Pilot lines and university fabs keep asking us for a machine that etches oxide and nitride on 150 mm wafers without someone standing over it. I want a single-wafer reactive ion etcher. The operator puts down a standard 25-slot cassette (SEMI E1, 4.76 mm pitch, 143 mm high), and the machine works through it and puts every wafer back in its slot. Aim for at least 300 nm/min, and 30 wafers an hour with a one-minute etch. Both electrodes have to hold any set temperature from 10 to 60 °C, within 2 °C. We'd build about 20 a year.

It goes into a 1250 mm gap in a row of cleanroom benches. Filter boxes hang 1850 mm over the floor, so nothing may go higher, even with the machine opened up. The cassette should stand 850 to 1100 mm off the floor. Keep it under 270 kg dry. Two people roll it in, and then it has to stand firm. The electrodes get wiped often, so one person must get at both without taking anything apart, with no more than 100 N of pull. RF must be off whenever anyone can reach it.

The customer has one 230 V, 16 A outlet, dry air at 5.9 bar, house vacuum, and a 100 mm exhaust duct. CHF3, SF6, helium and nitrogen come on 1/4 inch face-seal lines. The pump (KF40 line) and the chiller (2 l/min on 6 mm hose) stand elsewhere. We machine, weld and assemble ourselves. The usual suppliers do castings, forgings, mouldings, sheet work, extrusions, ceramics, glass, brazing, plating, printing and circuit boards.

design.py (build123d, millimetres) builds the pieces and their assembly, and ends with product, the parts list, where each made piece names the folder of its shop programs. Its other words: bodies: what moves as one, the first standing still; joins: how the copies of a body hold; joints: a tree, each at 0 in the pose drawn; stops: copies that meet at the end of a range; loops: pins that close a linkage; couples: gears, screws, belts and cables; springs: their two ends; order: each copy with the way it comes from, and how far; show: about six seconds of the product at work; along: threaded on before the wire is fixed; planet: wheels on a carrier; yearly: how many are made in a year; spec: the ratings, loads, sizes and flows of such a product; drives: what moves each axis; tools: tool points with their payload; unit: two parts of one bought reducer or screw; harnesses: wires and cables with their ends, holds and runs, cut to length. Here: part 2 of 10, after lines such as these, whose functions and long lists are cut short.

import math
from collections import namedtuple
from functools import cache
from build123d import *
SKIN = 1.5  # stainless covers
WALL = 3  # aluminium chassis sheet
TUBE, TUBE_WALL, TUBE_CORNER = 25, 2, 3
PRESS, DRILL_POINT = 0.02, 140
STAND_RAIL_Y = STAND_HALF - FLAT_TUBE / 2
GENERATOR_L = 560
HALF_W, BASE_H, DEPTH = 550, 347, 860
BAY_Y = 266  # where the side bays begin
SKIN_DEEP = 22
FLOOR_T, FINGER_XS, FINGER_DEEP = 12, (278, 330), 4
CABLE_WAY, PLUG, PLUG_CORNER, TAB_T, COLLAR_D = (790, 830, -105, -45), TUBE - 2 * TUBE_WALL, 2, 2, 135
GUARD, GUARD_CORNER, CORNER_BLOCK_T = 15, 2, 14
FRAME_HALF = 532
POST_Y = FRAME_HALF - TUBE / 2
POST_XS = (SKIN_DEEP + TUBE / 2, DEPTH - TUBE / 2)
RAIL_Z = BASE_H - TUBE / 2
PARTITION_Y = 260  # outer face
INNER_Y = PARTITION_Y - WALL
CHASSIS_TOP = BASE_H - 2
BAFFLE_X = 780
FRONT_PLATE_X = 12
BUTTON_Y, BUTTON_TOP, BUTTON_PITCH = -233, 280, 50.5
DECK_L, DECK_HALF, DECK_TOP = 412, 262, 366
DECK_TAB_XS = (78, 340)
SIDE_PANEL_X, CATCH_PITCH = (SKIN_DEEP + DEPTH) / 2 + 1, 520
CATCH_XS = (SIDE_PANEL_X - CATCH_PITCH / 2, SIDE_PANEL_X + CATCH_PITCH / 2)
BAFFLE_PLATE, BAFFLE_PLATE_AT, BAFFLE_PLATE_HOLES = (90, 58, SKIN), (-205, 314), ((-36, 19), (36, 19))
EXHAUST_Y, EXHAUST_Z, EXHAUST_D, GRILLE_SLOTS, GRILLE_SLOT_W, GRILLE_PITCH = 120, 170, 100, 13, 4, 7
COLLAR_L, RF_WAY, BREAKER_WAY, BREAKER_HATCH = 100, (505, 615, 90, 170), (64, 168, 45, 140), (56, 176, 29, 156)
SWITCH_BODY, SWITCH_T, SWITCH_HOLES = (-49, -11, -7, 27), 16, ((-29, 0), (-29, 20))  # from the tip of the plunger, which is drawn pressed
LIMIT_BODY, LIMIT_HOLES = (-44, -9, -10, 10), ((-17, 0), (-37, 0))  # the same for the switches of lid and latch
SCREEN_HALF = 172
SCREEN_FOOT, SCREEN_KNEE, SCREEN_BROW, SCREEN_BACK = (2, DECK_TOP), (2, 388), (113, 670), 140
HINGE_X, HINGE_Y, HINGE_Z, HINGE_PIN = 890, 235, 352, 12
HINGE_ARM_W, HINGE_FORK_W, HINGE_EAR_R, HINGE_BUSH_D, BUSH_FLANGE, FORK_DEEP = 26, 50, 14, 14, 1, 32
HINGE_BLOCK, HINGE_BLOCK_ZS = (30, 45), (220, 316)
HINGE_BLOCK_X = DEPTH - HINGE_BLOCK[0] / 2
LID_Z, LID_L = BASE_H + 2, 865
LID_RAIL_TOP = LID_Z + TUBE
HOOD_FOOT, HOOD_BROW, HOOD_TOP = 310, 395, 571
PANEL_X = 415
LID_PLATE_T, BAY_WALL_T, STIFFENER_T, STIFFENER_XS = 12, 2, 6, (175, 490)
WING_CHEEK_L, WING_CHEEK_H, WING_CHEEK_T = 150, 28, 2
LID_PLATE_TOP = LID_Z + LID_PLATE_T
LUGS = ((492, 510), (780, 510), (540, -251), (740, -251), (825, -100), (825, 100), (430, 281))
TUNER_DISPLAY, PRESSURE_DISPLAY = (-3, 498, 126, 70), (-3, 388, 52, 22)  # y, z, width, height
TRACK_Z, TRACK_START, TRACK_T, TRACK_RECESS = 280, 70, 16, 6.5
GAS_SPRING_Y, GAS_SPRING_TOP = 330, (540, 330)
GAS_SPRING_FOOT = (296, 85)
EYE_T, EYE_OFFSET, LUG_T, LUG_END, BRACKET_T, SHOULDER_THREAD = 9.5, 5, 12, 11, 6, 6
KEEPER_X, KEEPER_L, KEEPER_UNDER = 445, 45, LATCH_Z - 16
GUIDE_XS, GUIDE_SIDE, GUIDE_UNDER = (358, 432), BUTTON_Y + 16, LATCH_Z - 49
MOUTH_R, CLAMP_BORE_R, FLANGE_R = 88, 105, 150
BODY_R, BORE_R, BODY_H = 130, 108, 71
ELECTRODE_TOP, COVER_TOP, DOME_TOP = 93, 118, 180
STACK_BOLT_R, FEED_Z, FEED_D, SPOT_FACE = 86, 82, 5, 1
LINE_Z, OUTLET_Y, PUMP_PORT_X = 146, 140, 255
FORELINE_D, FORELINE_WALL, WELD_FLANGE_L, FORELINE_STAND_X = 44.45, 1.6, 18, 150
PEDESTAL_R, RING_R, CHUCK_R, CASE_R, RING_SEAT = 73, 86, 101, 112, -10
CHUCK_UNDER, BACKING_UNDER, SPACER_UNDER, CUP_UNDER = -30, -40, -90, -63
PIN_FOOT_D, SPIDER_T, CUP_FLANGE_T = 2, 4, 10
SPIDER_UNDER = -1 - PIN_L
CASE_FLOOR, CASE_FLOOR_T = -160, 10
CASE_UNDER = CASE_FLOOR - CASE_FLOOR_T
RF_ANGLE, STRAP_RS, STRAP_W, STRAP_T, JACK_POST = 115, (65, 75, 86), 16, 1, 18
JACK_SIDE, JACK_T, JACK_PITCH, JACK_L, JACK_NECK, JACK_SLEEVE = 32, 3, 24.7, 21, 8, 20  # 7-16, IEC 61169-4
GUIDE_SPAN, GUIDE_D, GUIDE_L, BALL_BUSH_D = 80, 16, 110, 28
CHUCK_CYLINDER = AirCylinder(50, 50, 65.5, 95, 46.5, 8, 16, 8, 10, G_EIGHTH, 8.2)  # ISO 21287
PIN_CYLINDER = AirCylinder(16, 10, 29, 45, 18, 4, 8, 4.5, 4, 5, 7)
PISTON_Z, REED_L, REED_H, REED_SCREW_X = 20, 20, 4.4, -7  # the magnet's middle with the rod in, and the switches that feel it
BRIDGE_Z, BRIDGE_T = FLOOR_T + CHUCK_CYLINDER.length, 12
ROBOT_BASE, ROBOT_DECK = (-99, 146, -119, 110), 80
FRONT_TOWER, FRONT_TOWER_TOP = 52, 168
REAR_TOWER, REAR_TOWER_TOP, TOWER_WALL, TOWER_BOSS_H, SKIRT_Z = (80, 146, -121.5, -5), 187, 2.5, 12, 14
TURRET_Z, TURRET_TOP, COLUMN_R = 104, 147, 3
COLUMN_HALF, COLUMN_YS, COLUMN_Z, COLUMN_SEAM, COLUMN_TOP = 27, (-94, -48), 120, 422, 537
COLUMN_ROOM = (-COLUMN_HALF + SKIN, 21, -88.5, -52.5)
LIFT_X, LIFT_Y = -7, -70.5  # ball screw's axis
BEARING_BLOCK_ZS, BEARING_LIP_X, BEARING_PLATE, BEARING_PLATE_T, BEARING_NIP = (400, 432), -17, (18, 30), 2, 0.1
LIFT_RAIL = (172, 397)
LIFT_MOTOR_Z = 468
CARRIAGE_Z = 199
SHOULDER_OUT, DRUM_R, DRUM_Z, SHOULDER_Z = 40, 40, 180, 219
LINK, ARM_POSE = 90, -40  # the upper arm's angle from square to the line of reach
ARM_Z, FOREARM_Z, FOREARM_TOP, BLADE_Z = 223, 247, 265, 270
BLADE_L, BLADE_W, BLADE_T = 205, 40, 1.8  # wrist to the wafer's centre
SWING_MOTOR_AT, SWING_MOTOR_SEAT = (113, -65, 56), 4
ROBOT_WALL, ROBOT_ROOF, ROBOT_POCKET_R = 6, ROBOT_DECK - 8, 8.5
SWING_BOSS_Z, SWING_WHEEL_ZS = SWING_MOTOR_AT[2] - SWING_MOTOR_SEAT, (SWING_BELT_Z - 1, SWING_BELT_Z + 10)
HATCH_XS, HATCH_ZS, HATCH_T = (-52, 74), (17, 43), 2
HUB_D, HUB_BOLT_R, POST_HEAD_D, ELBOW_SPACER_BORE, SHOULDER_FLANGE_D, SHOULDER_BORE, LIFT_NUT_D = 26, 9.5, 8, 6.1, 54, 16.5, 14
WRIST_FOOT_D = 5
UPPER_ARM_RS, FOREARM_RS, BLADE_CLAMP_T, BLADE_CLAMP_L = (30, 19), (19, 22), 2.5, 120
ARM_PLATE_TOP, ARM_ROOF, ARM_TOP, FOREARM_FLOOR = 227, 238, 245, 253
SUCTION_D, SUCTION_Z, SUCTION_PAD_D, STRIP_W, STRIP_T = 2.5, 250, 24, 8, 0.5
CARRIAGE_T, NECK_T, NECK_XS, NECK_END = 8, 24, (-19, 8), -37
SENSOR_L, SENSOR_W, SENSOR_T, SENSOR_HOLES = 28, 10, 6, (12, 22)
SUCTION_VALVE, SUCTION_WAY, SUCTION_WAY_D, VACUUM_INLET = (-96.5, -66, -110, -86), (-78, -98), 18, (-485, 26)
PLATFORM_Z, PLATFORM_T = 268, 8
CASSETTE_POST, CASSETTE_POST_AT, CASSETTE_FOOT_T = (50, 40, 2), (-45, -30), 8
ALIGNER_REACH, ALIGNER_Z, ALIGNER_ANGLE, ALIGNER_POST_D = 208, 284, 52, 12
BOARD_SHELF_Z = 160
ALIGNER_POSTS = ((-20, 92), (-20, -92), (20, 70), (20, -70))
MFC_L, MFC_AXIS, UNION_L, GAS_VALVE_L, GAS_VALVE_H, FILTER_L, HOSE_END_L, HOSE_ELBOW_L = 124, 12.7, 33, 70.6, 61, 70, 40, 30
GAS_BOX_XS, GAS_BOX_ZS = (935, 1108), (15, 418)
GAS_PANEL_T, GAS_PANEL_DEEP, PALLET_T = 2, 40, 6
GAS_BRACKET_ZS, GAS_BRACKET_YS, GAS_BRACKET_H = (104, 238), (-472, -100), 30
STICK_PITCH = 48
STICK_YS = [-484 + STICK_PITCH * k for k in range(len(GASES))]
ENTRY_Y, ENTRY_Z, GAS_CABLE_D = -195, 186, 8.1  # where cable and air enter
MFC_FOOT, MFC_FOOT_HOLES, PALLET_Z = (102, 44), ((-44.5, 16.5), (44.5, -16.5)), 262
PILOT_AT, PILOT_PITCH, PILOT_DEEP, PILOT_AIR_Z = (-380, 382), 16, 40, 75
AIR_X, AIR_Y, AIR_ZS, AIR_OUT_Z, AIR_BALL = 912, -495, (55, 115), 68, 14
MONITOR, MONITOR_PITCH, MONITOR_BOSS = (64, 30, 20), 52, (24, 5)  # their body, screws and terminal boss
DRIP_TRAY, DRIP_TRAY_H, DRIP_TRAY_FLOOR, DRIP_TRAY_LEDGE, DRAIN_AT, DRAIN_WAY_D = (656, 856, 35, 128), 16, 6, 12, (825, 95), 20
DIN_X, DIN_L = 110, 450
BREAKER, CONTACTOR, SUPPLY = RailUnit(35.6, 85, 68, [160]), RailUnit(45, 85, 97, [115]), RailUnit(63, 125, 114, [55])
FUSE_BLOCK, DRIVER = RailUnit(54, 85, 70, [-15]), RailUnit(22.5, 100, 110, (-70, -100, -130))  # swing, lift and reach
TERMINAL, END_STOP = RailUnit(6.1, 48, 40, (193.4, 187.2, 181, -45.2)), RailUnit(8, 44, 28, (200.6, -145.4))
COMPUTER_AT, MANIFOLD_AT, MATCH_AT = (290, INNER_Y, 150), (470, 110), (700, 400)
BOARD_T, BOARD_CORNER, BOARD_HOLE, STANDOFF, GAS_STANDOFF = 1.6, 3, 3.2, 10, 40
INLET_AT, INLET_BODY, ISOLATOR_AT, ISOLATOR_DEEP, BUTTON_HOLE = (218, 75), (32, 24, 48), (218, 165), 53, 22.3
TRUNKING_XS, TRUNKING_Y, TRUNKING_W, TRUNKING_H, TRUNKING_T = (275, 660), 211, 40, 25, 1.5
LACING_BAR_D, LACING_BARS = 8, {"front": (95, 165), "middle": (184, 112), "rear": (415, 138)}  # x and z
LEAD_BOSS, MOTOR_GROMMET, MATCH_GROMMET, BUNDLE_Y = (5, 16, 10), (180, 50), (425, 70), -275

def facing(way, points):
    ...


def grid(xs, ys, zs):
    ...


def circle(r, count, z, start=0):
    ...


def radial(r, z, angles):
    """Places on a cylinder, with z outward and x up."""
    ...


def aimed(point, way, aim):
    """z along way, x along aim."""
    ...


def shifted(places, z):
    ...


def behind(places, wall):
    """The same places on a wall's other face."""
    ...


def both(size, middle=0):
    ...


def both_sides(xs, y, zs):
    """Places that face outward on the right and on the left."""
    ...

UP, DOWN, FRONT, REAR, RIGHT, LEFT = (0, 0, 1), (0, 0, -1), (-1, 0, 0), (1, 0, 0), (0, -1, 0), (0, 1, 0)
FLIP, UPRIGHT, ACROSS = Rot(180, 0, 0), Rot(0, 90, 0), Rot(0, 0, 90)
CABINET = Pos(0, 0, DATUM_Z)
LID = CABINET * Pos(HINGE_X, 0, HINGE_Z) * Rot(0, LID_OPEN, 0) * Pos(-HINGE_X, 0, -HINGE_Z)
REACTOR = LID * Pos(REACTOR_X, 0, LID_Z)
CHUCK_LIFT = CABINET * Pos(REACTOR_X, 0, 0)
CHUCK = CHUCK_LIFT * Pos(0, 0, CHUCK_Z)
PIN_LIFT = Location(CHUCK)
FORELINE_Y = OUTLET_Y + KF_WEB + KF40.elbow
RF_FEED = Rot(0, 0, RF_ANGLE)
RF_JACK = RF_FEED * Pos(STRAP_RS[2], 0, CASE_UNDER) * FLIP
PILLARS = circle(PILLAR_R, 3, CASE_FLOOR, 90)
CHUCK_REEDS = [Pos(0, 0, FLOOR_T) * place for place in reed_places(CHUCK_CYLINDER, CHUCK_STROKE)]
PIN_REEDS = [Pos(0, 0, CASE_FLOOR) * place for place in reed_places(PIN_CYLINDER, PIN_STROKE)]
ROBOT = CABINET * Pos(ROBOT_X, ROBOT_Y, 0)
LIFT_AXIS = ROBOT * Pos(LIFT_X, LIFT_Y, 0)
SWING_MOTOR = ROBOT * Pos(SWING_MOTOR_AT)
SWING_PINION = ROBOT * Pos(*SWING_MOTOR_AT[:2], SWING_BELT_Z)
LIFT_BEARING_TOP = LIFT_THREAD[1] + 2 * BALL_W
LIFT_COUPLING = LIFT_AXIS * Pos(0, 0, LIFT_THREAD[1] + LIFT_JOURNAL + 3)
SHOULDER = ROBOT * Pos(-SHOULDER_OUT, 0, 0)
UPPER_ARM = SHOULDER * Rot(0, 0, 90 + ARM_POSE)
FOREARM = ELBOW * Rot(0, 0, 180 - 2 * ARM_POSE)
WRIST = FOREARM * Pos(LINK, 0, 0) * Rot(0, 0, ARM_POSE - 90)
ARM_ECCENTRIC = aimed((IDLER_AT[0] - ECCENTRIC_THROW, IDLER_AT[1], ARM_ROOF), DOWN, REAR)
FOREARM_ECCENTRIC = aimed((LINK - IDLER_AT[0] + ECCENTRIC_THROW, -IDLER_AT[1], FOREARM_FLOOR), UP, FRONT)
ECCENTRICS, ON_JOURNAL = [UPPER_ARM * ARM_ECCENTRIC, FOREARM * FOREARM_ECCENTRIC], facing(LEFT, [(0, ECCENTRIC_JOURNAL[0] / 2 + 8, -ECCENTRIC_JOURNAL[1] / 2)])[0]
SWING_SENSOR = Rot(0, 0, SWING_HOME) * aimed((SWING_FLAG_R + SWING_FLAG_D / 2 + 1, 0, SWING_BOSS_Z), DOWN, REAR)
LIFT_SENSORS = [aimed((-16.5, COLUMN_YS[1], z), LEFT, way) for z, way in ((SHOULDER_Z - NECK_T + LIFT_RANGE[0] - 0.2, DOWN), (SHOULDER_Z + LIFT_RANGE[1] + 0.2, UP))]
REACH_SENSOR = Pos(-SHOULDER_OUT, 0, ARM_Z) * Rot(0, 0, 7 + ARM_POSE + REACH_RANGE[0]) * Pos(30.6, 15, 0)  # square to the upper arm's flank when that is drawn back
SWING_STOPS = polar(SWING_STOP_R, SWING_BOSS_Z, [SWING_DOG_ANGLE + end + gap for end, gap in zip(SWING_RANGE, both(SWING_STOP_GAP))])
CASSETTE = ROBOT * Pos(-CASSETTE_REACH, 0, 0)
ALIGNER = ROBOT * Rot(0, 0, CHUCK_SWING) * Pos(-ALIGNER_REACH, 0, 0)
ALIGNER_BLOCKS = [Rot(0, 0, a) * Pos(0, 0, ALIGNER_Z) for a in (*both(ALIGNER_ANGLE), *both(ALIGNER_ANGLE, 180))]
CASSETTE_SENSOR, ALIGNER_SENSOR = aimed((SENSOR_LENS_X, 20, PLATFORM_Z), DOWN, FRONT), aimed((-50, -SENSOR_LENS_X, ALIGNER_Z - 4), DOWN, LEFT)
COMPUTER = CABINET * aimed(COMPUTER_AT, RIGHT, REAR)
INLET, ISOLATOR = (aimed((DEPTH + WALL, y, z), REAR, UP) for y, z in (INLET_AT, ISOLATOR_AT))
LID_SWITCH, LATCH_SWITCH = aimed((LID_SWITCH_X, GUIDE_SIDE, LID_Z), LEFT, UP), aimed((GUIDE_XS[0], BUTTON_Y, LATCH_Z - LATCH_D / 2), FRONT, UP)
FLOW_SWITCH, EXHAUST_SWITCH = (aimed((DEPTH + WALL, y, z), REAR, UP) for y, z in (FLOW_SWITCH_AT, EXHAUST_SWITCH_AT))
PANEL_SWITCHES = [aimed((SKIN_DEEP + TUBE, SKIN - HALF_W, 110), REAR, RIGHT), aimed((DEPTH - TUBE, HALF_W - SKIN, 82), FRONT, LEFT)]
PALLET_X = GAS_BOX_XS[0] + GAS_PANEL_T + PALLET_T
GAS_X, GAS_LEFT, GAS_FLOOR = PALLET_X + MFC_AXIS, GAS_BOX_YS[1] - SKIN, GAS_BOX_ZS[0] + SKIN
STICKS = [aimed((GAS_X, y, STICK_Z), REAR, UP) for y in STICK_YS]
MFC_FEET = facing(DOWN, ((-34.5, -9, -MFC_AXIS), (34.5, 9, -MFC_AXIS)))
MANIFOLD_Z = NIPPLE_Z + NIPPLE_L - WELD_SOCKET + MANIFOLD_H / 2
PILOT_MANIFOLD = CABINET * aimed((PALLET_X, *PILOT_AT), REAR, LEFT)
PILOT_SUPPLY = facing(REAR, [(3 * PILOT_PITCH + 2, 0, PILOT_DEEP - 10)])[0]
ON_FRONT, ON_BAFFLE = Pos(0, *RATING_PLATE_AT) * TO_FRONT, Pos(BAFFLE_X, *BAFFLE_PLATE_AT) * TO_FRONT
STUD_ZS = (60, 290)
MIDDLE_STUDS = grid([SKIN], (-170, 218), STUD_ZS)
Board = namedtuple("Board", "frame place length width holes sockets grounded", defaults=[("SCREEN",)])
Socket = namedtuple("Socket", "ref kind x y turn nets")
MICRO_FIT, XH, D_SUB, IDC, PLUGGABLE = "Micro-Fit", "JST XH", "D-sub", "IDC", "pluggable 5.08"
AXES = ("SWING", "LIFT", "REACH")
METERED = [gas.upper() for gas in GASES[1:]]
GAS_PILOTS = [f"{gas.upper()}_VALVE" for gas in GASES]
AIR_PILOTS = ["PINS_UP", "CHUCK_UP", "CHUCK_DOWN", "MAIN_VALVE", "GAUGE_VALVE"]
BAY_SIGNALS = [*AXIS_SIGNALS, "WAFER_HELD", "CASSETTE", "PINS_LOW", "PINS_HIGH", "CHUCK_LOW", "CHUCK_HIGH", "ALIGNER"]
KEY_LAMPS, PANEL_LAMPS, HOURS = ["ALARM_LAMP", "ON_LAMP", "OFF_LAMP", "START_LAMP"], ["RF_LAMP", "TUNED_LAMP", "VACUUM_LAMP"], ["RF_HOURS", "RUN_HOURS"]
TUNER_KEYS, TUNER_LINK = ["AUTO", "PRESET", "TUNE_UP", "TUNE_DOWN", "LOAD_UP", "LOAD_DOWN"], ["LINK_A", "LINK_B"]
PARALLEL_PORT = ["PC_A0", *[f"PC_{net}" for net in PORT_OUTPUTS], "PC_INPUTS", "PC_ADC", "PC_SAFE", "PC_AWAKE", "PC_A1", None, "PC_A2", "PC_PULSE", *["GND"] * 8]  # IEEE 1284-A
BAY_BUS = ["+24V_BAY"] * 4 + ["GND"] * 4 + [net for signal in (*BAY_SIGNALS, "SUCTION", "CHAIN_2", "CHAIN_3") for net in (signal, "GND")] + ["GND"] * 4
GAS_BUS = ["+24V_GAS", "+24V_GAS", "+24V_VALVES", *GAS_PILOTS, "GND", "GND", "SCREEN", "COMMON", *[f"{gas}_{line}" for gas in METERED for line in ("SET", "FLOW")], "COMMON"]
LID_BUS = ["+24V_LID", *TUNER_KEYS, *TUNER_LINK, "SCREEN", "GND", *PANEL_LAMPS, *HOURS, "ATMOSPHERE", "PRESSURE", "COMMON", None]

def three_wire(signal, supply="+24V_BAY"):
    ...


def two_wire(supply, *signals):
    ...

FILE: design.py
BOARDS = {
    "Main board": Board(CABINET, Pos(300, -110, FLOOR_T + STANDOFF), 200, 160, grid((-94, 0, 94), both(74), [0]) + [(0, 0, 0), (94, 0, 0)], {
        "supply": Socket("J1", PLUGGABLE, -91, 55, 90, ["+24V", "GND"]),
        **{axis: Socket(f"J{k + 2}", MICRO_FIT, -91, 25 - 22 * k, 90, ["+24V_SAFE", "GND", f"{axis}_STEP", f"{axis}_DIR", "ENABLE", "GND"]) for k, axis in enumerate(AXES)},
        "buttons": Socket("J5", MICRO_FIT, -68, -71, 0, ["+24V_DRIVE", "+24V_RUN", "+24V_KEYS", "POWER_ON", "RESET_KEY", "START_KEY", "GND", "+24V_KEYS", *KEY_LAMPS]),
        "computer": Socket("J6", D_SUB, -45, 71, 180, PARALLEL_PORT),
        "match": Socket("J7", D_SUB, 28, 71, 180, ["+24V_MATCH", "+24V_MATCH", *TUNER_KEYS, "GND", "GND", *TUNER_LINK, "TUNED", "GND", None]),
        "interlock": Socket("J8", MICRO_FIT, 59, 70, 0, ["CHAIN_1", "CHAIN_2"]),
        "valves": Socket("J9", MICRO_FIT, 76, 70, 0, ["+24V_VALVES", *AIR_PILOTS]),
        "generator": Socket("J10", D_SUB, 91, 45, 90, ["RF_LOOP_1", "RF_LOOP_2", "RF_ON_1", "RF_ON_2", "RF_SET", "FORWARD", "REFLECTED", "GND", None]),
        "lid": Socket("J11", MICRO_FIT, 72, 25, 90, LID_BUS),
        "gas": Socket("J12", MICRO_FIT, 72, -18, 90, GAS_BUS),
        "bay": Socket("J13", IDC, 91, -37, 90, BAY_BUS)}, ("SCREEN", "COMMON")),
    "Interface board": Board(CABINET, Pos(625, -247, BOARD_SHELF_Z + STANDOFF), 196, 42, grid((-92, 0, 92), (-5, 16), [0]), {
        "bay": Socket("J1", IDC, 45, -13, 0, BAY_BUS),
        "robot": Socket("J2", MICRO_FIT, -68, -12, 0, [net for signal in BAY_SIGNALS[:5] for net in three_wire(signal)] + ["SUCTION"]),
        "cassette": Socket("J3", XH, -76, 12, 0, three_wire("CASSETTE")),
        "pins": Socket("J4", XH, -20, 12, 0, two_wire("+24V_BAY", "PINS_LOW", "PINS_HIGH")),
        "chuck": Socket("J5", XH, 20, 12, 0, [*two_wire("+24V_BAY", "CHUCK_LOW", "CHUCK_HIGH"), None]),
        "aligner": Socket("J6", XH, 55, 12, 0, three_wire("ALIGNER")),
        "panel": Socket("J7", XH, 78, 5, 0, ["CHAIN_2", "CHAIN_3"])}),
    "Gas board": Board(CABINET, aimed((PALLET_X - PALLET_T + GAS_STANDOFF, STICK_YS[3], GAS_BOX_ZS[0] + 45), REAR, LEFT), 272, 50, grid((-120, -24, 72, 130), both(19), [0]), {
        "gas": Socket("J1", MICRO_FIT, 116, 0, 90, GAS_BUS),
        "pilots": Socket("J2", XH, -128, 0, 90, ["+24V_VALVES", *GAS_PILOTS]),
        **{gas: Socket(f"J{k + 3}", XH, STICK_PITCH * (k - 2), 0, 90, [f"+24V_{gas}", "GND", f"{gas}_SET", "COMMON", f"{gas}_FLOW", "SCREEN"]) for k, gas in enumerate(METERED)}}),
    "Panel board": Board(LID, Pos(488, -148, LID_PLATE_TOP + STANDOFF), 60, 120, grid(both(24), both(54), [0]), {
        "lid": Socket("J1", MICRO_FIT, 20, -30, 90, LID_BUS),
        "panel": Socket("J2", MICRO_FIT, -20, -28, 90, [*TUNER_KEYS, "GND", "GND", "GND", None, None, *two_wire("+24V_LID", *PANEL_LAMPS, *HOURS), None]),
        "tuner": Socket("J3", XH, -22, 14, 90, ["+24V_LID", "GND", *TUNER_LINK, None]),
        "display": Socket("J4", XH, -22, 38, 90, ["+24V_LID", "GND", "PRESSURE", "COMMON"]),
        "manometer": Socket("J5", XH, -8, 38, 90, ["+24V_GAUGE", "GND", "GAUGE_OUT", "COMMON", "SCREEN", None]),
        "atmosphere": Socket("J6", XH, 4, 42, 90, three_wire("ATMOSPHERE", "+24V_GAUGE"))}),
}


def board_posts(name, z):
    """The places of a board's holes, so far over its underside."""
    return [BOARDS[name].place * Pos(x, y, z) for x, y, _ in BOARDS[name].holes]


# ---------------------------------------------------------------- terminals and sockets of bought units
# Each place is in its unit's frame: the middle of the mouth, with z outward and x along the row of pins.
Contacts = namedtuple("Contacts", "by place count pitch", defaults=(1, 0))
FERRULE, SPADE, LEAD, SOLDER = "ferrule", "spade 6.3", "lead", "solder"
SOCKET_SIZES = {"D-sub 9": (20, 11, 6.5), "D-sub 15": (28, 11, 6.5), "D-sub 25": (42, 11, 6.5), "HDMI": (15, 6, 9), "USB-A": (13, 6, 12), "USB-B": (9, 8, 9),
                "C19": (30, 22, 18), "JST PH 4": (10.4, 5, 5), "pluggable 3.81 4": (16.8, 11.4, 6.5), "pluggable 3.81 6": (24.4, 11.4, 6.5)}


def rail_side(unit, way, y, z, row=LEFT):
    return aimed((way[0] * unit.length / 2, y, z), way, row)


def rail_top(unit, x, y):
    return Pos(x, y, 7.5 + unit.height)


def at_back(deep, x=0, y=0, row=REAR):
    return aimed((x, y, -deep), DOWN, row)


CONTACTS = {
    "mains": Contacts("C19", Pos(0, 0, 3)),  # IEC 60320 C20
    "inlet": Contacts(SPADE, at_back(INLET_BODY[2], 8, row=LEFT), 2, 13),
    "inlet earth": Contacts(SPADE, at_back(INLET_BODY[2], -9, row=LEFT)),
    **{f"isolator {side}": Contacts(FERRULE, at_back(ISOLATOR_DEEP, x, row=LEFT), 2, 13) for side, x in (("in", -14), ("out", 14))},
    **{f"breaker {side}": Contacts(FERRULE, rail_side(BREAKER, way, 0, 30), 2, 17.8) for side, way in (("in", REAR), ("out", FRONT))},
    **{f"contactor {side}": Contacts(FERRULE, rail_side(CONTACTOR, way, 0, 35), 2, 13) for side, way in (("in", FRONT), ("out", REAR))},
    "contactor coil": Contacts(FERRULE, rail_side(CONTACTOR, FRONT, 0, 66), 4, 9),  # A1, A2, 13 and 14
    "supply in": Contacts(FERRULE, rail_side(SUPPLY, FRONT, 0, 70), 3, 8),
    "supply out": Contacts(FERRULE, rail_side(SUPPLY, REAR, 0, 70), 2, 8),
    "fuses in": Contacts(FERRULE, rail_side(FUSE_BLOCK, REAR, 17, 45), 2, 7),
    "fuses earth": Contacts(FERRULE, rail_side(FUSE_BLOCK, FRONT, 0, 30)),
    "fuses board": Contacts(FERRULE, rail_side(FUSE_BLOCK, REAR, -13, 45), 2, 7),
    **{f"fuses {load}": Contacts(FERRULE, rail_top(FUSE_BLOCK, x, 0), 2, 5) for load, x in (("computer", 12), ("screen", -12))},
    **{f"terminal {side}": Contacts(FERRULE, rail_side(TERMINAL, way, 0, 20)) for side, way in (("front", FRONT), ("rear", REAR))},
    "driver motor": Contacts("pluggable 3.81 6", rail_top(DRIVER, 12, 0)),
    "driver control": Contacts("pluggable 3.81 6", rail_side(DRIVER, REAR, 0, 60, UP)),
    **{f"computer {name}": Contacts(by, aimed((-100, y, 30), FRONT, LEFT))
       for name, by, y in (("parallel", "D-sub 25", 0), ("supply", "barrel", 40), ("touch", "USB-A", 57), ("picture", "HDMI", 78))},
    **{f"screen {name}": Contacts(by, aimed((100, y, 392), DOWN, LEFT)) for name, by, y in (("supply", "barrel", 78), ("touch", "USB-B", 102), ("picture", "HDMI", 130))},
    "button": Contacts(FERRULE, at_back(47, row=LEFT), 4, 8),  # contact and lamp, or the stop button's two contacts
    "switch": Contacts(SPADE, aimed((SWITCH_BODY[0] + 5, 10, SWITCH_T), UP, LEFT), 2, 12),
    "limit switch": Contacts(SPADE, aimed((LIMIT_BODY[0], 0, SWITCH_T / 2), FRONT, LEFT), 2, 12),
    "monitor": Contacts(SPADE, at_back(MONITOR_BOSS[1], row=LEFT), 2, 12),
    "valves": Contacts("D-sub 9", aimed((-25, 0, 13), FRONT, LEFT)),
    "pilots": Contacts("D-sub 9", aimed((-PILOT_SUPPLY.position.X, 0, 28), FRONT, UP)),
    "match": Contacts("D-sub 15", aimed((-120, 0, 23), FRONT, LEFT)),
    "generator mains": Contacts("C19", aimed((GENERATOR_L, 172, 50), REAR, LEFT)),
    "generator control": Contacts("D-sub 9", aimed((GENERATOR_L, 62, 170), REAR, LEFT)),
    "flow controller": Contacts("D-sub 9", aimed((-40, 0, 90), FRONT, UP)),
    "manometer": Contacts("D-sub 9", radial(27.5, 90, [-30])[0]),
    "atmosphere switch": Contacts(LEAD, radial(16, 68, [-90])[0], 3, 1.2),
    "tuner": Contacts("pluggable 3.81 4", aimed((42, 2 - TUNER_DISPLAY[3] / 2, -45), RIGHT, REAR)),
    "voltmeter": Contacts("pluggable 3.81 4", at_back(50)),
    "hour meter": Contacts(FERRULE, at_back(35, 14, 5), 2, 6),
    "toggle": Contacts(SOLDER, at_back(13, row=LEFT), 3, 4.7),
    "lamp": Contacts(LEAD, at_back(18), 2, 2),
    "sensor": Contacts(LEAD, aimed((SENSOR_L, 0, SENSOR_T / 2), REAR, LEFT), 3, 1.2),
    "reed": Contacts(LEAD, Pos(REED_L / 2 - 3, 0, REED_H), 2, 1.4),
    "suction valve": Contacts("JST PH 4", aimed((SUCTION_WAY[0], SUCTION_WAY[1] + 4.8, ROBOT_DECK), DOWN, REAR)),
}


# ---------------------------------------------------------------- screws
# Each place is the middle of the face under the head (the top of a countersunk head), with z out of the work.
# Set screws, shoulder screws and the screws of robot and chuck lift go in with medium thread locker; none is used in the vacuum.
Screws = namedtuple("Screws", "kind d length frame places")
CAP, BUTTON, SUNK, SET, VENTED = "Cap screw", "Button screw", "Sunk screw", "Set screw", "Vented screw"
STANDARD = {CAP: "ISO4762", BUTTON: "ISO7380", SUNK: "ISO10642", SET: "ISO4026"}
COLUMN_BLOCK_ZS = (150, 411, LIFT_MOTOR_Z - 4, COLUMN_TOP - 5)
SCREWS = {
    "floor": Screws(CAP, 8, 12, CABINET, facing(DOWN, grid((70, 805), both(STAND_RAIL_Y), [-TUBE_WALL]))),
    "posts": Screws(SUNK, 8, 25, CABINET, facing(DOWN, grid(POST_XS, both(POST_Y), [0]))),
    "partitions": Screws(BUTTON, 5, 10, CABINET, facing(UP, grid((80, 330, 580, 830), both(244), [FLOOR_T + WALL]))),
    "rear wall": Screws(BUTTON, 4, 8, CABINET, facing(REAR, grid([DEPTH + WALL], both(276), (50, 190)))),
    "wall at posts": Screws(BUTTON, 4, 12, CABINET, facing(REAR, grid([DEPTH + WALL], both(POST_Y), (50, 190)))),
    "corner blocks": Screws(CAP, 4, 25, CABINET, facing(REAR, grid([DEPTH + WALL + CORNER_BLOCK_T], both(POST_Y), (296, 312)))),
    "baffle": Screws(BUTTON, 4, 8, CABINET, both_sides([BAFFLE_X + 20], PARTITION_Y, (295, 330))),
    "baffle plate": Screws(BUTTON, 4, 8, CABINET, [ON_BAFFLE * Pos(x, y, SKIN) for x, y in BAFFLE_PLATE_HOLES]),
    **{f"{name} bar": Screws(BUTTON, 4, 10, CABINET, both_sides([x], PARTITION_Y, [z])) for name, (x, z) in LACING_BARS.items()},
    "front plate": Screws(BUTTON, 4, 8, CABINET, both_sides([45], PARTITION_Y, (100, 250))),
    "deck": Screws(BUTTON, 4, 8, CABINET, both_sides(DECK_TAB_XS, PARTITION_Y, (315, 337))),
    "skins at posts": Screws(CAP, 4, 12, CABINET, facing(REAR, grid([SKIN_DEEP + TUBE_WALL], both(POST_Y), STUD_ZS))),
    "skins at partitions": Screws(CAP, 4, 12, CABINET, facing(REAR, grid([SKIN_DEEP + WALL], both(276), STUD_ZS))),
    "middle skin": Screws(CAP, 4, 8, CABINET, facing(REAR, [(FRONT_PLATE_X + WALL, y, z) for _, y, z in MIDDLE_STUDS])),
    "side panel": Screws(BUTTON, 4, 8, CABINET, both_sides(CATCH_XS, HALF_W, [RAIL_Z])),
    "panel clips": Screws(BUTTON, 4, 8, CABINET, facing(UP, grid(both(22, SIDE_PANEL_X), both(FRAME_HALF - 9), [FLOOR_T + SKIN]))),
    "edge guard": Screws(BUTTON, 4, 12, CABINET, facing(REAR, grid([DEPTH + WALL], (-455, -375), [CHASSIS_TOP - GUARD / 2]))),
    "exhaust collar": Screws(BUTTON, 4, 8, CABINET, facing(REAR, grid([DEPTH + 2 * WALL], both(42, EXHAUST_Y), both(42, EXHAUST_Z)))),
    "board shelf": Screws(BUTTON, 4, 8, CABINET, facing(RIGHT, grid((530, 640, 750), [-PARTITION_Y - WALL], [138]))),
    **{name: Screws(CAP, 4, length, CABINET, [switch * Pos(x, y, SWITCH_T) for switch in switches for x, y in holes])
       for name, length, switches, holes in (("limit switches", 22, (LID_SWITCH, LATCH_SWITCH), LIMIT_HOLES), ("panel switches", 25, PANEL_SWITCHES, SWITCH_HOLES))},
    "monitors": Screws(BUTTON, 4, 10, CABINET, behind([unit * Pos(x, 0, 0) for unit in (FLOW_SWITCH, EXHAUST_SWITCH) for x in both(MONITOR_PITCH / 2)], WALL)),
    "drip tray": Screws(CAP, 4, 22, CABINET, facing(UP, grid((690, 825), [DRIP_TRAY[3] - DRIP_TRAY_LEDGE / 2], [FLOOR_T + DRIP_TRAY_H]))),
    "breaker hatch": Screws(BUTTON, 4, 8, CABINET, facing(LEFT, grid([sum(BREAKER_WAY[:2]) / 2], [PARTITION_Y + HATCH_T], (BREAKER_HATCH[2] + 7, BREAKER_HATCH[3] - 7)))),
    "screen feet": Screws(BUTTON, 3, 6, CABINET, facing(UP, grid((70, 125), both(SCREEN_HALF - 12), [DECK_TOP + SKIN]))),
    "screen sides": Screws(BUTTON, 4, 8, CABINET, both_sides([107], SCREEN_HALF, (481, 521))),
    "screen back": Screws(BUTTON, 3, 6, CABINET, facing(REAR, grid([SCREEN_BACK + SKIN], both(140), [SCREEN_BROW[1] - 10]))),
    "screen back foot": Screws(BUTTON, 3, 6, CABINET, facing(UP, grid([SCREEN_BACK + 10], both(120), [DECK_TOP + SKIN]))),
    "hinge forks": Screws(CAP, 6, 45, CABINET, facing(FRONT, grid([DEPTH - HINGE_BLOCK[0]], (*both(13, -HINGE_Y), *both(13, HINGE_Y)), (282, 306)))),
    "hinge blocks": Screws(BUTTON, 5, 12, CABINET, both_sides([HINGE_BLOCK_X], PARTITION_Y, (230, 262, 294))),
    "prop track": Screws(BUTTON, 5, 10, CABINET, facing(RIGHT, grid((110, 250, 385), [INNER_Y], [TRACK_Z + 14]))),
    "spring foot": Screws(CAP, 6, 16, CABINET, facing(UP, grid(both(24, GAS_SPRING_FOOT[0]), [GAS_SPRING_Y - 28], [FLOOR_T + 8]))),
    "hinge pins": Screws(SET, 4, 8, CABINET, facing(REAR, grid([HINGE_X + HINGE_EAR_R], [y + HINGE_FORK_W / 2 - 5.5 for y in both(HINGE_Y)], [HINGE_Z]))),
    "latch guide": Screws(BUTTON, 5, 12, CABINET, facing(RIGHT, grid((GUIDE_XS[0] + 8, GUIDE_XS[0] + 32), [-PARTITION_Y], (308, 336)))),
    "gas brackets": Screws(BUTTON, 5, 8, CABINET, facing(FRONT, grid([DEPTH], (GAS_BRACKET_YS[0] + 32, GAS_BRACKET_YS[1] - 32), [z + 12 for z in GAS_BRACKET_ZS]))),
    "gas panel": Screws(BUTTON, 5, 8, CABINET, facing(REAR, grid([PALLET_X - PALLET_T], (GAS_BRACKET_YS[0] + 12, GAS_BRACKET_YS[1] - 12), [z + 12 for z in GAS_BRACKET_ZS]))),
    "gas cover top": Screws(BUTTON, 4, 6, CABINET, facing(UP, grid([GAS_X + 8], (-480, -90), [GAS_BOX_ZS[1]]))),
    "gas cover bottom": Screws(BUTTON, 4, 6, CABINET, facing(DOWN, grid([GAS_X + 8], (-508, -210, -90), [GAS_BOX_ZS[0]]))),
    "gas pallet": Screws(CAP, 4, 10, CABINET, facing(REAR, grid([PALLET_X], [y + STICK_PITCH / 2 for y in STICK_YS[::2]], (275, 335)))),
    "flow controllers": Screws(SUNK, 4, 12, CABINET, [stick * p for stick in STICKS[1:] for p in shifted(MFC_FEET, PALLET_T)]),
    "controller feet": Screws(CAP, 4, 10, CABINET, [stick * Pos(x, y, -MFC_AXIS) for stick in STICKS[1:] for x, y in MFC_FOOT_HOLES]),
    "gas manifold": Screws(SUNK, 4, 12, CABINET, facing(FRONT, grid([PALLET_X - PALLET_T], [y + STICK_PITCH / 2 for y in STICK_YS[::4]], [MANIFOLD_Z - 4]))),
    "pilot manifold": Screws(CAP, 4, 12, PILOT_MANIFOLD, facing(UP, grid(both(3.5 * PILOT_PITCH), [0], [6.5]))),
    "air block": Screws(BUTTON, 5, 12, CABINET, facing(FRONT, grid([DEPTH], [AIR_Y], (88, 106)))),
    "din rail": Screws(BUTTON, 4, 8, CABINET, facing(UP, grid([DIN_X], both(DIN_L / 2 - 10), [FLOOR_T + 1]))),
    "computer": Screws(BUTTON, 4, 8, COMPUTER, facing(UP, grid(both(70), both(98), [2]))),
    "trunking": Screws(BUTTON, 4, 8, CABINET, facing(UP, grid((300, 470, 635), [TRUNKING_Y], [FLOOR_T + TRUNKING_T]))),
    "inlet": Screws(BUTTON, 3, 6, CABINET, [INLET * Pos(x, 0, 3) for x in both(21)]),
    "manifold": Screws(CAP, 4, 35, CABINET, facing(UP, grid([MANIFOLD_AT[0]], both(48, MANIFOLD_AT[1]), [FLOOR_T + 27]))),
    "match": Screws(BUTTON, 5, 10, CABINET, facing(UP, grid(both(128, MATCH_AT[0]), both(70, MATCH_AT[1]), [FLOOR_T + 2]))),
    **{name.lower(): Screws(BUTTON, 3, 6, board.frame, board_posts(name, BOARD_T)) for name, board in BOARDS.items()},
    "lid plate": Screws(SUNK, 6, 20, LID, facing(DOWN, [(x, y, LID_Z) for x, y in LUGS])),
    "hinge arms": Screws(CAP, 8, 25, LID, facing(DOWN, grid((811, 828), both(HINGE_Y), [LID_Z - 14]))),
    "strut bracket": Screws(CAP, 6, 16, LID, facing(DOWN, grid((486, 514), (282, 338), [LID_Z - BRACKET_T]))),
    "keeper": Screws(CAP, 5, 25, LID, facing(UP, grid(both(12, KEEPER_X + KEEPER_L / 2), both(14, BUTTON_Y), [LID_PLATE_TOP]))),
    "instrument panel": Screws(BUTTON, 4, 8, LID, facing(UP, grid([PANEL_X + 15], (-245, -80, 80, 245), [LID_PLATE_TOP + SKIN]))),
    "bay wall": Screws(BUTTON, 4, 10, LID, facing(DOWN, grid((520, 665, 810), [-BAY_Y - TUBE / 2], [LID_Z - BAY_WALL_T]))),
    "wing cheek": Screws(BUTTON, 4, 10, LID, facing(RIGHT, [(202, -BAY_Y - TUBE - WING_CHEEK_T, LID_Z + TUBE / 2)])),
    "wing stiffener": Screws(CAP, 4, 16, LID, facing(DOWN, grid((190, 330, 470), [-BAY_Y - TUBE / 2], [LID_Z - STIFFENER_T]))),
    "hood": Screws(BUTTON, 3, 6, LID, facing(DOWN, grid((360, 590, 820), both(HALF_W - TUBE / 2), [LID_RAIL_TOP - TUBE_WALL]))),
    "hood back low": Screws(BUTTON, 4, 10, LID, facing(REAR, grid([LID_L + SKIN], (-480, -160, 160, 480), [LID_Z + TUBE / 2]))),
    "hood back high": Screws(BUTTON, 3, 6, LID, facing(REAR, grid([LID_L + SKIN], (-480, -160, 160, 480), [HOOD_TOP - 12]))),
    "service panel": Screws(BUTTON, 4, 12, LID, facing(UP, grid([LID_L - 16], (-22, 90, 160), [LID_RAIL_TOP + WALL]))),
    "clamp ring": Screws(SUNK, 4, 25, REACTOR, facing(DOWN, circle(FLANGE_R - 10, 8, -3, 22.5))),
    "showerhead": Screws(VENTED, 4, 60, REACTOR, facing(UP, circle(STACK_BOLT_R, 8, 78, 22.5))),
    "exhaust cover": Screws(CAP, 5, 60, REACTOR, facing(UP, circle(BODY_R - 7, 8, COVER_TOP, 22.5))),
    "foreline stand": Screws(BUTTON, 5, 12, REACTOR, facing(UP, grid([FORELINE_STAND_X - 18], both(28, FORELINE_Y), [LID_PLATE_T + WALL]))),
    "foreline clamp": Screws(BUTTON, 4, 8, REACTOR, facing(REAR, grid([FORELINE_STAND_X + WALL], both(32, FORELINE_Y), [LINE_Z - 20]))),
    "chuck cylinder": Screws(SUNK, 8, 25, CHUCK_LIFT, facing(DOWN, grid(*[both(CHUCK_CYLINDER.pitch / 2)] * 2, [0]))),
    "bridge": Screws(CAP, 8, 25, CHUCK_LIFT, facing(UP, grid(*[both(CHUCK_CYLINDER.pitch / 2)] * 2, [BRIDGE_Z + BRIDGE_T]))),
    "ball bushes": Screws(CAP, 4, 16, CHUCK_LIFT, [Pos(x, 0, 0) * p for x in both(GUIDE_SPAN) for p in facing(UP, circle(19, 4, BRIDGE_Z + BRIDGE_T + 6, 45))]),
    "guide shafts": Screws(CAP, 8, 25, CHUCK, facing(UP, grid(both(GUIDE_SPAN), [0], [CASE_FLOOR]))),
    "rod coupling": Screws(SUNK, 6, 20, CHUCK, facing(UP, [(0, 0, CASE_FLOOR)])),
    "pin cylinder": Screws(SUNK, 4, 16, CHUCK, facing(DOWN, grid(*[both(PIN_CYLINDER.pitch / 2)] * 2, [CASE_UNDER]))),
    **{name: Screws(SET, 3, 4, frame, [reed * Pos(REED_SCREW_X, 0, 4) for reed in reeds])
       for name, frame, reeds in (("chuck switches", CHUCK_LIFT, CHUCK_REEDS), ("pin switches", CHUCK, PIN_REEDS))},
    "pin cup": Screws(CAP, 4, 16, CHUCK, facing(DOWN, circle(51, 6, BACKING_UNDER - CUP_FLANGE_T))),
    "pin spider": Screws(SUNK, 3, 10, PIN_LIFT, facing(UP, [(0, 0, SPIDER_UNDER + SPIDER_T)])),
    "chuck spacer": Screws(SET, 6, 30, CHUCK, facing(DOWN, [(x, y, BACKING_UNDER - 11) for x, y, _ in PILLARS])),
    "chuck pillars": Screws(SUNK, 6, 20, CHUCK, shifted(facing(DOWN, PILLARS), CASE_FLOOR_T)),
    "rf jack": Screws(CAP, 3, 8, CHUCK, [RF_JACK * Pos(p) for p in grid(both(JACK_PITCH / 2), both(JACK_PITCH / 2), [JACK_T])]),
    "strap top": Screws(BUTTON, 4, 6, CHUCK, [RF_FEED * Pos(STRAP_RS[0], 0, BACKING_UNDER - STRAP_T) * FLIP]),
    "strap foot": Screws(BUTTON, 4, 6, CHUCK, [RF_FEED * Pos(STRAP_RS[2], 0, CASE_FLOOR + JACK_POST + STRAP_T)]),
    "case bottom": Screws(SUNK, 4, 16, CHUCK, radial(CASE_R, CASE_FLOOR - CASE_FLOOR_T / 2, range(25, 360, 60))),
    "cassette foot": Screws(CAP, 6, 16, CASSETTE, facing(UP, grid((-122, 48), (-92, 35), [FLOOR_T + CASSETTE_FOOT_T]))),
    "cassette post low": Screws(SUNK, 6, 20, CASSETTE, facing(DOWN, grid(both(13, CASSETTE_POST_AT[0]), [CASSETTE_POST_AT[1]], [FLOOR_T]))),
    "cassette post high": Screws(SUNK, 6, 20, CASSETTE, facing(UP, grid(both(13, CASSETTE_POST_AT[0]), [CASSETTE_POST_AT[1]], [PLATFORM_Z + PLATFORM_T]))),
    "locators": Screws(SUNK, 4, 16, CASSETTE, facing(DOWN, grid((-75, 62), both(60), [PLATFORM_Z]))),
    "aligner posts low": Screws(CAP, 4, 12, ALIGNER, facing(DOWN, [(x, y, BOARD_SHELF_Z - WALL) for x, y in ALIGNER_POSTS])),
    "aligner posts high": Screws(SUNK, 4, 12, ALIGNER, facing(UP, [(x, y, ALIGNER_Z) for x, y in ALIGNER_POSTS])),
    "aligner blocks": Screws(SUNK, 3, 12, ALIGNER, [place * p for place in ALIGNER_BLOCKS for p in facing(DOWN, grid((68, 94), [0], [-4]))]),
    "robot base": Screws(SUNK, 6, 25, ROBOT, facing(DOWN, ((-87, -55, 0), (-87, 98, 0), (134, 98, 0), (134, 10, 0)))),
    "robot hatch": Screws(BUTTON, 4, 8, ROBOT, facing(RIGHT, grid((-42, 62), [ROBOT_BASE[2] - 2], [30]))),
    "front tower": Screws(CAP, 4, 16, ROBOT, facing(DOWN, ((-86, -75, ROBOT_ROOF), (-55, -106, ROBOT_ROOF)))),
    "rear tower": Screws(CAP, 4, 16, ROBOT, facing(DOWN, grid([113], (-108, -16), [ROBOT_ROOF]))),
    "tower skirt": Screws(BUTTON, 4, 8, ROBOT, facing(RIGHT, grid(both(13, SWING_MOTOR_AT[0]), [REAR_TOWER[2]], [30]))),

    "tower top": Screws(BUTTON, 3, 6, ROBOT, facing(FRONT, [(ROBOT_BASE[0], SUCTION_WAY[1], FRONT_TOWER_TOP - 12)])),
    "suction valve": Screws(CAP, 3, 16, ROBOT, facing(DOWN, ((-89, -90, ROBOT_ROOF), (-70, -107, ROBOT_ROOF)))),
    **{name: Screws(BUTTON, 3, 10, ROBOT, [sensor * Pos(x, 0, SENSOR_T) for sensor in sensors for x in SENSOR_HOLES])
       for name, sensors in (("swing sensor", [SWING_SENSOR]), ("lift sensors", LIFT_SENSORS), ("reach sensor", [REACH_SENSOR]))},
    **{name: Screws(BUTTON, 3, 10, frame, [sensor * Pos(x, 0, SENSOR_T) for x in SENSOR_HOLES])
       for name, frame, sensor in (("cassette sensor", CASSETTE, CASSETTE_SENSOR), ("aligner sensor", ALIGNER, ALIGNER_SENSOR))},
    "swing stops": Screws(CAP, 4, 8, ROBOT, facing(DOWN, SWING_STOPS)),
    "swing motor": Screws(CAP, 3, 10, SWING_MOTOR, facing(DOWN, grid(both(15.5), both(15.5), [-SWING_MOTOR_SEAT - 0.8]))),
    "swing pinion": Screws(SET, 3, 8, SWING_PINION, facing(FRONT, [(-10, 0, 12.3)])),
    "lift coupling": Screws(SET, 3, 6, LIFT_COUPLING, facing(FRONT, ((-7.5, 0, 5), (-8, 0, 18)))),
    "swing bearing": Screws(CAP, 4, 20, ROBOT, facing(UP, circle(41.5, 8, ROBOT_DECK - 4.4))),
    "turntable": Screws(CAP, 4, 30, ROBOT, facing(UP, circle(22.5, 8, TURRET_Z - 5))),
    "swing wheel": Screws(CAP, 3, 16, ROBOT, facing(DOWN, circle(13, 4, SWING_WHEEL_ZS[0]))),
    "turret": Screws(CAP, 5, 25, ROBOT, facing(UP, grid((-8, 16), both(39), [TURRET_Z + 14]))),
    "column foot": Screws(CAP, 5, 25, ROBOT, facing(DOWN, grid((-16, 12), both(10, LIFT_Y), [TURRET_Z + 6]))),
    "column blocks": Screws(SUNK, 4, 12, ROBOT, facing(REAR, grid([COLUMN_HALF], both(9, LIFT_Y), COLUMN_BLOCK_ZS))),
    "lift rail": Screws(CAP, 3, 8, ROBOT, facing(FRONT, grid([COLUMN_ROOM[1] - 3.5], [LIFT_Y], [LIFT_RAIL[0] + 12.5 + 50 * k for k in range(5)]))),
    "bearing retainer": Screws(CAP, 3, 8, LIFT_AXIS, facing(UP, grid([0], both(11), [LIFT_BEARING_TOP + BEARING_PLATE_T]))),
    "lift motor": Screws(CAP, 3, 8, LIFT_AXIS, facing(DOWN, grid(both(13), both(13), [LIFT_MOTOR_Z - 4.5]))),
    "low column cover": Screws(BUTTON, 3, 6, ROBOT, facing(FRONT, grid([-COLUMN_HALF], [LIFT_Y - 11], (150, COLUMN_SEAM - 10)))),
    "high column cover": Screws(BUTTON, 3, 6, ROBOT, facing(FRONT, grid([-COLUMN_HALF], [LIFT_Y], (COLUMN_SEAM + 5.5, COLUMN_TOP - 5)))),
    "lift carriage": Screws(CAP, 3, 30, ROBOT, facing(FRONT, grid(NECK_XS[:1], both(10, LIFT_Y), both(10, CARRIAGE_Z)))),
    "lift nut": Screws(CAP, 3, 10, LIFT_AXIS, facing(UP, circle(10.5, 2, SHOULDER_Z + 4, 30) + circle(10.5, 2, SHOULDER_Z + 4, -30))),
    "reach motor": Screws(SUNK, 3, 16, SHOULDER, facing(UP, grid(both(15.5), both(15.5), [SHOULDER_Z + 3]))),
    "drum": Screws(CAP, 3, 35, SHOULDER, facing(DOWN, circle(31, 2, DRUM_Z + 3, 90))),
    "upper arm": Screws(SUNK, 3, 10, UPPER_ARM, facing(DOWN, grid([48], both(20.2), [ARM_Z]) + grid([66], both(18.2), [ARM_Z]))),  # beyond the carriage's edge
    "shoulder spindle": Screws(SUNK, 3, 10, UPPER_ARM, facing(UP, circle(HUB_BOLT_R, 4, ARM_TOP, 45))),
    "arm clamp": Screws(SET, 4, 8, UPPER_ARM, facing(FRONT, [(-11.5, 0, (ARM_ROOF + ARM_TOP) / 2)])),
    "elbow hub": Screws(SUNK, 3, 12, FOREARM, facing(UP, circle(HUB_BOLT_R, 4, FOREARM_FLOOR, 45))),
    "wrist post": Screws(SET, 3, 6, FOREARM, facing(REAR, [(LINK + (WRIST_FOOT_D + PRESS) / 2 + 6, 0, SUCTION_Z)])),
    "forearm": Screws(BUTTON, 3, 6, FOREARM, facing(UP, grid((22, 62), [3.5], [FOREARM_TOP + SKIN]))),
    "arm eccentric": Screws(SET, 3, 8, UPPER_ARM, [ARM_ECCENTRIC * Rot(0, 0, 180) * ON_JOURNAL]),
    "forearm eccentric": Screws(SET, 3, 8, FOREARM, [FOREARM_ECCENTRIC * ON_JOURNAL]),
    "blade": Screws(SUNK, 3, 12, WRIST, facing(UP, circle(HUB_BOLT_R, 4, BLADE_Z + BLADE_T + BLADE_CLAMP_T, 45))),
}

# Sheet takes a clinch nut on its far face, a tube's wall a rivet nut in its near face; each seat lies so far under the screw's head
Nuts = namedtuple("Nuts", "kind under hosts")
CLINCH, RIVET = "Clinch nut", "Rivet nut"
NUTS = {
    "rear wall": Nuts(CLINCH, 2 * WALL, ["Right partition-1", "Left partition-1"]),
    "baffle": Nuts(CLINCH, 2 * WALL, ["Baffle-1"]),
    "baffle plate": Nuts(CLINCH, SKIN + WALL, ["Baffle-1"]),
    "front plate": Nuts(CLINCH, 2 * WALL, ["Front plate-1"]),
    "deck": Nuts(CLINCH, WALL + TAB_T, [f"Deck tab-{k}" for k in range(1, 5)]),
    "exhaust collar": Nuts(CLINCH, 2 * WALL, ["Rear wall-1"]),
    "board shelf": Nuts(CLINCH, 2 * WALL, ["Right partition-1"]),
    "breaker hatch": Nuts(CLINCH, HATCH_T + WALL, ["Left partition-1"]),
    "computer": Nuts(CLINCH, 2 + WALL, ["Left partition-1"]),
    **dict.fromkeys(("screen feet", "screen back foot"), Nuts(CLINCH, 2 * SKIN, ["Deck-1"])),
    "screen back": Nuts(CLINCH, 2 * SKIN, ["Screen bezel-1"]),
    "gas brackets": Nuts(CLINCH, 2 * WALL, ["Gas bracket-1", "Gas bracket-2"] * 2),
    "gas panel": Nuts(CLINCH, GAS_PANEL_T + WALL, ["Gas bracket-1", "Gas bracket-2"] * 2),
    **dict.fromkeys(("gas cover top", "gas cover bottom"), Nuts(CLINCH, SKIN + GAS_PANEL_T, ["Gas panel-1"])),
    **dict.fromkeys(("gas pallet", "controller feet"), Nuts(CLINCH, PALLET_T + GAS_PANEL_T, ["Gas panel-1"])),
    "hood": Nuts(CLINCH, TUBE_WALL + SKIN, ["Hood-1"]),
    "hood back high": Nuts(CLINCH, 2 * SKIN, ["Hood-1"]),
    "foreline clamp": Nuts(CLINCH, 2 * WALL, ["Foreline stand-1"]),
    "wall at posts": Nuts(RIVET, WALL, ["Rear post-1", "Left rear post-1"]),
    "corner blocks": Nuts(RIVET, CORNER_BLOCK_T + WALL, ["Rear post-1", "Left rear post-1"]),
    "panel switches": Nuts(RIVET, SWITCH_T, ["Front post-1", "Left rear post-1"]),
    "bay wall": Nuts(RIVET, BAY_WALL_T, ["Right wing rail-1"]),
    "wing cheek": Nuts(RIVET, WING_CHEEK_T, ["Right wing rail-1"]),
    "wing stiffener": Nuts(RIVET, STIFFENER_T, ["Right wing rail-1"]),
    "hood back low": Nuts(RIVET, SKIN, ["Lid rear rail-1"]),
    "service panel": Nuts(RIVET, WALL, ["Lid rear rail-1"]),
}

# ---------------------------------------------------------------- fittings
# Each place is the middle of the fitting's seat or bead, with z out of the work; an elbow's hose leaves along x.
Fittings = namedtuple("Fittings", "piece frame places")


def bulkheads(name, piece, frame, places, wall):
    return {name: Fittings(piece, frame, places), f"{name} nuts": Fittings(f"{piece} nut", frame, behind(places, wall))}


def nut_seats(screws, nuts):
    seats = behind(screws.places, nuts.under) if nuts.kind == CLINCH else shifted(screws.places, -nuts.under)
    return Fittings(f"{nuts.kind} M{screws.d}", screws.frame, seats)


def rear_facing(x, points):
    return facing(REAR, [(x, y, z) for y, z in points])


def on_floor(way, *points):
    return [aimed((x, y, FLOOR_T), UP, way) for x, y in points]


def on_side(y, side, way, *points):
    return [aimed((x, y, z), side, way) for x, z in points]


def on_rear_wall(way, *points):
    return [aimed((DEPTH, y, z), FRONT, way) for y, z in points]


# Mounts for cable ties, by the piece that they are stuck to; a bundle lies along x.
Mounts = namedtuple("Mounts", "host frame places")
MOUNTS = {
    "air wall ties": Mounts("Rear wall", CABINET, on_rear_wall(LEFT, *[(y, AIR_OUT_Z) for y in (-415, -325, -190)])),
    "air floor ties": Mounts("Floor", CABINET, on_floor(FRONT, *[(x, -130) for x in (780, 660, 540)]) + on_floor(LEFT, (458, -40))),
    "feed floor ties": Mounts("Floor", CABINET, on_floor(REAR, *[(x, 140) for x in (590, 695, 800)])),
    "feed wall ties": Mounts("Rear wall", CABINET, on_rear_wall(UP, (145, 80), (182, 200))),
    "box air ties": Mounts("Rear wall", CABINET, [aimed((DEPTH + WALL, y, AIR_OUT_Z), REAR, LEFT) for y in (-380, -290)]),
    "motor ties": Mounts("Floor", CABINET, on_floor(REAR, *[(x, BUNDLE_Y) for x in (510, 375, 240)]) + on_floor(LEFT, (MOTOR_GROMMET[0], -215))),
    "mains ties": Mounts("Floor", CABINET, on_floor(REAR, (TRUNKING_XS[0] - 25, TRUNKING_Y), (TRUNKING_XS[1] + 25, TRUNKING_Y), (780, TRUNKING_Y))),
    "riser ties": Mounts("Left partition", CABINET, on_side(INNER_Y, RIGHT, UP, (755, 100)) + on_side(PARTITION_Y, LEFT, DOWN, (795, 110))),
    "coil ties": Mounts("Floor", CABINET, on_floor(LEFT, (33, -165), (33, -65), (33, 35))),
    "match ties": Mounts("Floor", CABINET, on_floor(LEFT, (328, 75)) + on_floor(REAR, (485, 400))),
    "valves tie": Mounts("Floor", CABINET, on_floor(LEFT, (381, 60))),
    "generator ties": Mounts("Floor", CABINET, on_floor(REAR, (550, -70), (645, -70), (740, -70))),
    "monitor ties": Mounts("Rear wall", CABINET, on_rear_wall(UP, (-10, 85), (-10, 195))),
    "latch tie": Mounts("Right partition", CABINET, on_side(-INNER_Y, LEFT, UP, (375, 195))),
    "under ties": Mounts("Floor", CABINET, [aimed((x, y, 0), DOWN, RIGHT) for x, y in ((750, 130), (750, -10), (776, 65), (776, -10), (820, -200))]),
    "button ties": Mounts("Right partition", CABINET, on_side(-INNER_Y, LEFT, FRONT, (170, 100)) + on_side(-INNER_Y, LEFT, UP, (115, 150), (115, 200))
                          + on_side(-INNER_Y, LEFT, (-1, 0, -1), (95, 55))),
    "bay ties": Mounts("Right partition", CABINET, on_side(-PARTITION_Y, RIGHT, DOWN, (412, 122), (412, 70)) + on_side(-PARTITION_Y, RIGHT, REAR, (470, 36), (540, 36), (680, 36))
                       + on_side(-PARTITION_Y, RIGHT, UP, (725, 105))),
    "interlock ties": Mounts("Left partition", CABINET, on_side(PARTITION_Y, LEFT, REAR, (500, 60), (605, 60), (710, 60)) + on_side(PARTITION_Y, LEFT, UP, (760, 120), (760, 240))),
    "wall ties": Mounts("Rear wall", CABINET, on_rear_wall(LEFT, (330, 290), (435, 290)) + on_rear_wall(DOWN, (490, 175))),
    "shelf ties": Mounts("Board shelf", CABINET, [aimed((x, y, BOARD_SHELF_Z), UP, way) for x, y, way in ((600, -175, LEFT), (645, -165, LEFT), (517, -222, FRONT))]),
    "hanging ties": Mounts("Board shelf", CABINET, [aimed((x, ENTRY_Y, BOARD_SHELF_Z - WALL), DOWN, REAR) for x in (524, 642, 760)]),
    "post ties": Mounts("Cassette post", CASSETTE, on_side(CASSETTE_POST_AT[1] + CASSETTE_POST[1] / 2, LEFT, UP, *[(CASSETTE_POST_AT[0], z) for z in (70, 215)])),
    "right panel ties": Mounts("Floor", CABINET, on_floor(LEFT, (55, -430), (55, -340)) + on_floor(REAR, (115, BUNDLE_Y - 10))),
    "cassette ties": Mounts("Floor", CABINET, on_floor(FRONT, (330, -310), (250, -310))),
    "foreline tie": Mounts("Foreline stand", REACTOR, [aimed((FORELINE_STAND_X, FORELINE_Y, 56), REAR, LEFT)]),
    "lid ties": Mounts("Lid plate", LID, [aimed((x, 320, LID_PLATE_TOP), UP, FRONT) for x in (745, 680, 590)]),
    "lid cable ties": Mounts("Lid plate", LID, [aimed((x, -190, LID_PLATE_TOP), UP, FRONT) for x in (735, 665)]),
    "gauge ties": Mounts("Lid plate", LID, [aimed((x, y, LID_PLATE_TOP), UP, way) for x, y, way in ((484, 0, LEFT), (484, 140, LEFT), (560, 235, REAR), (630, 235, REAR))]),
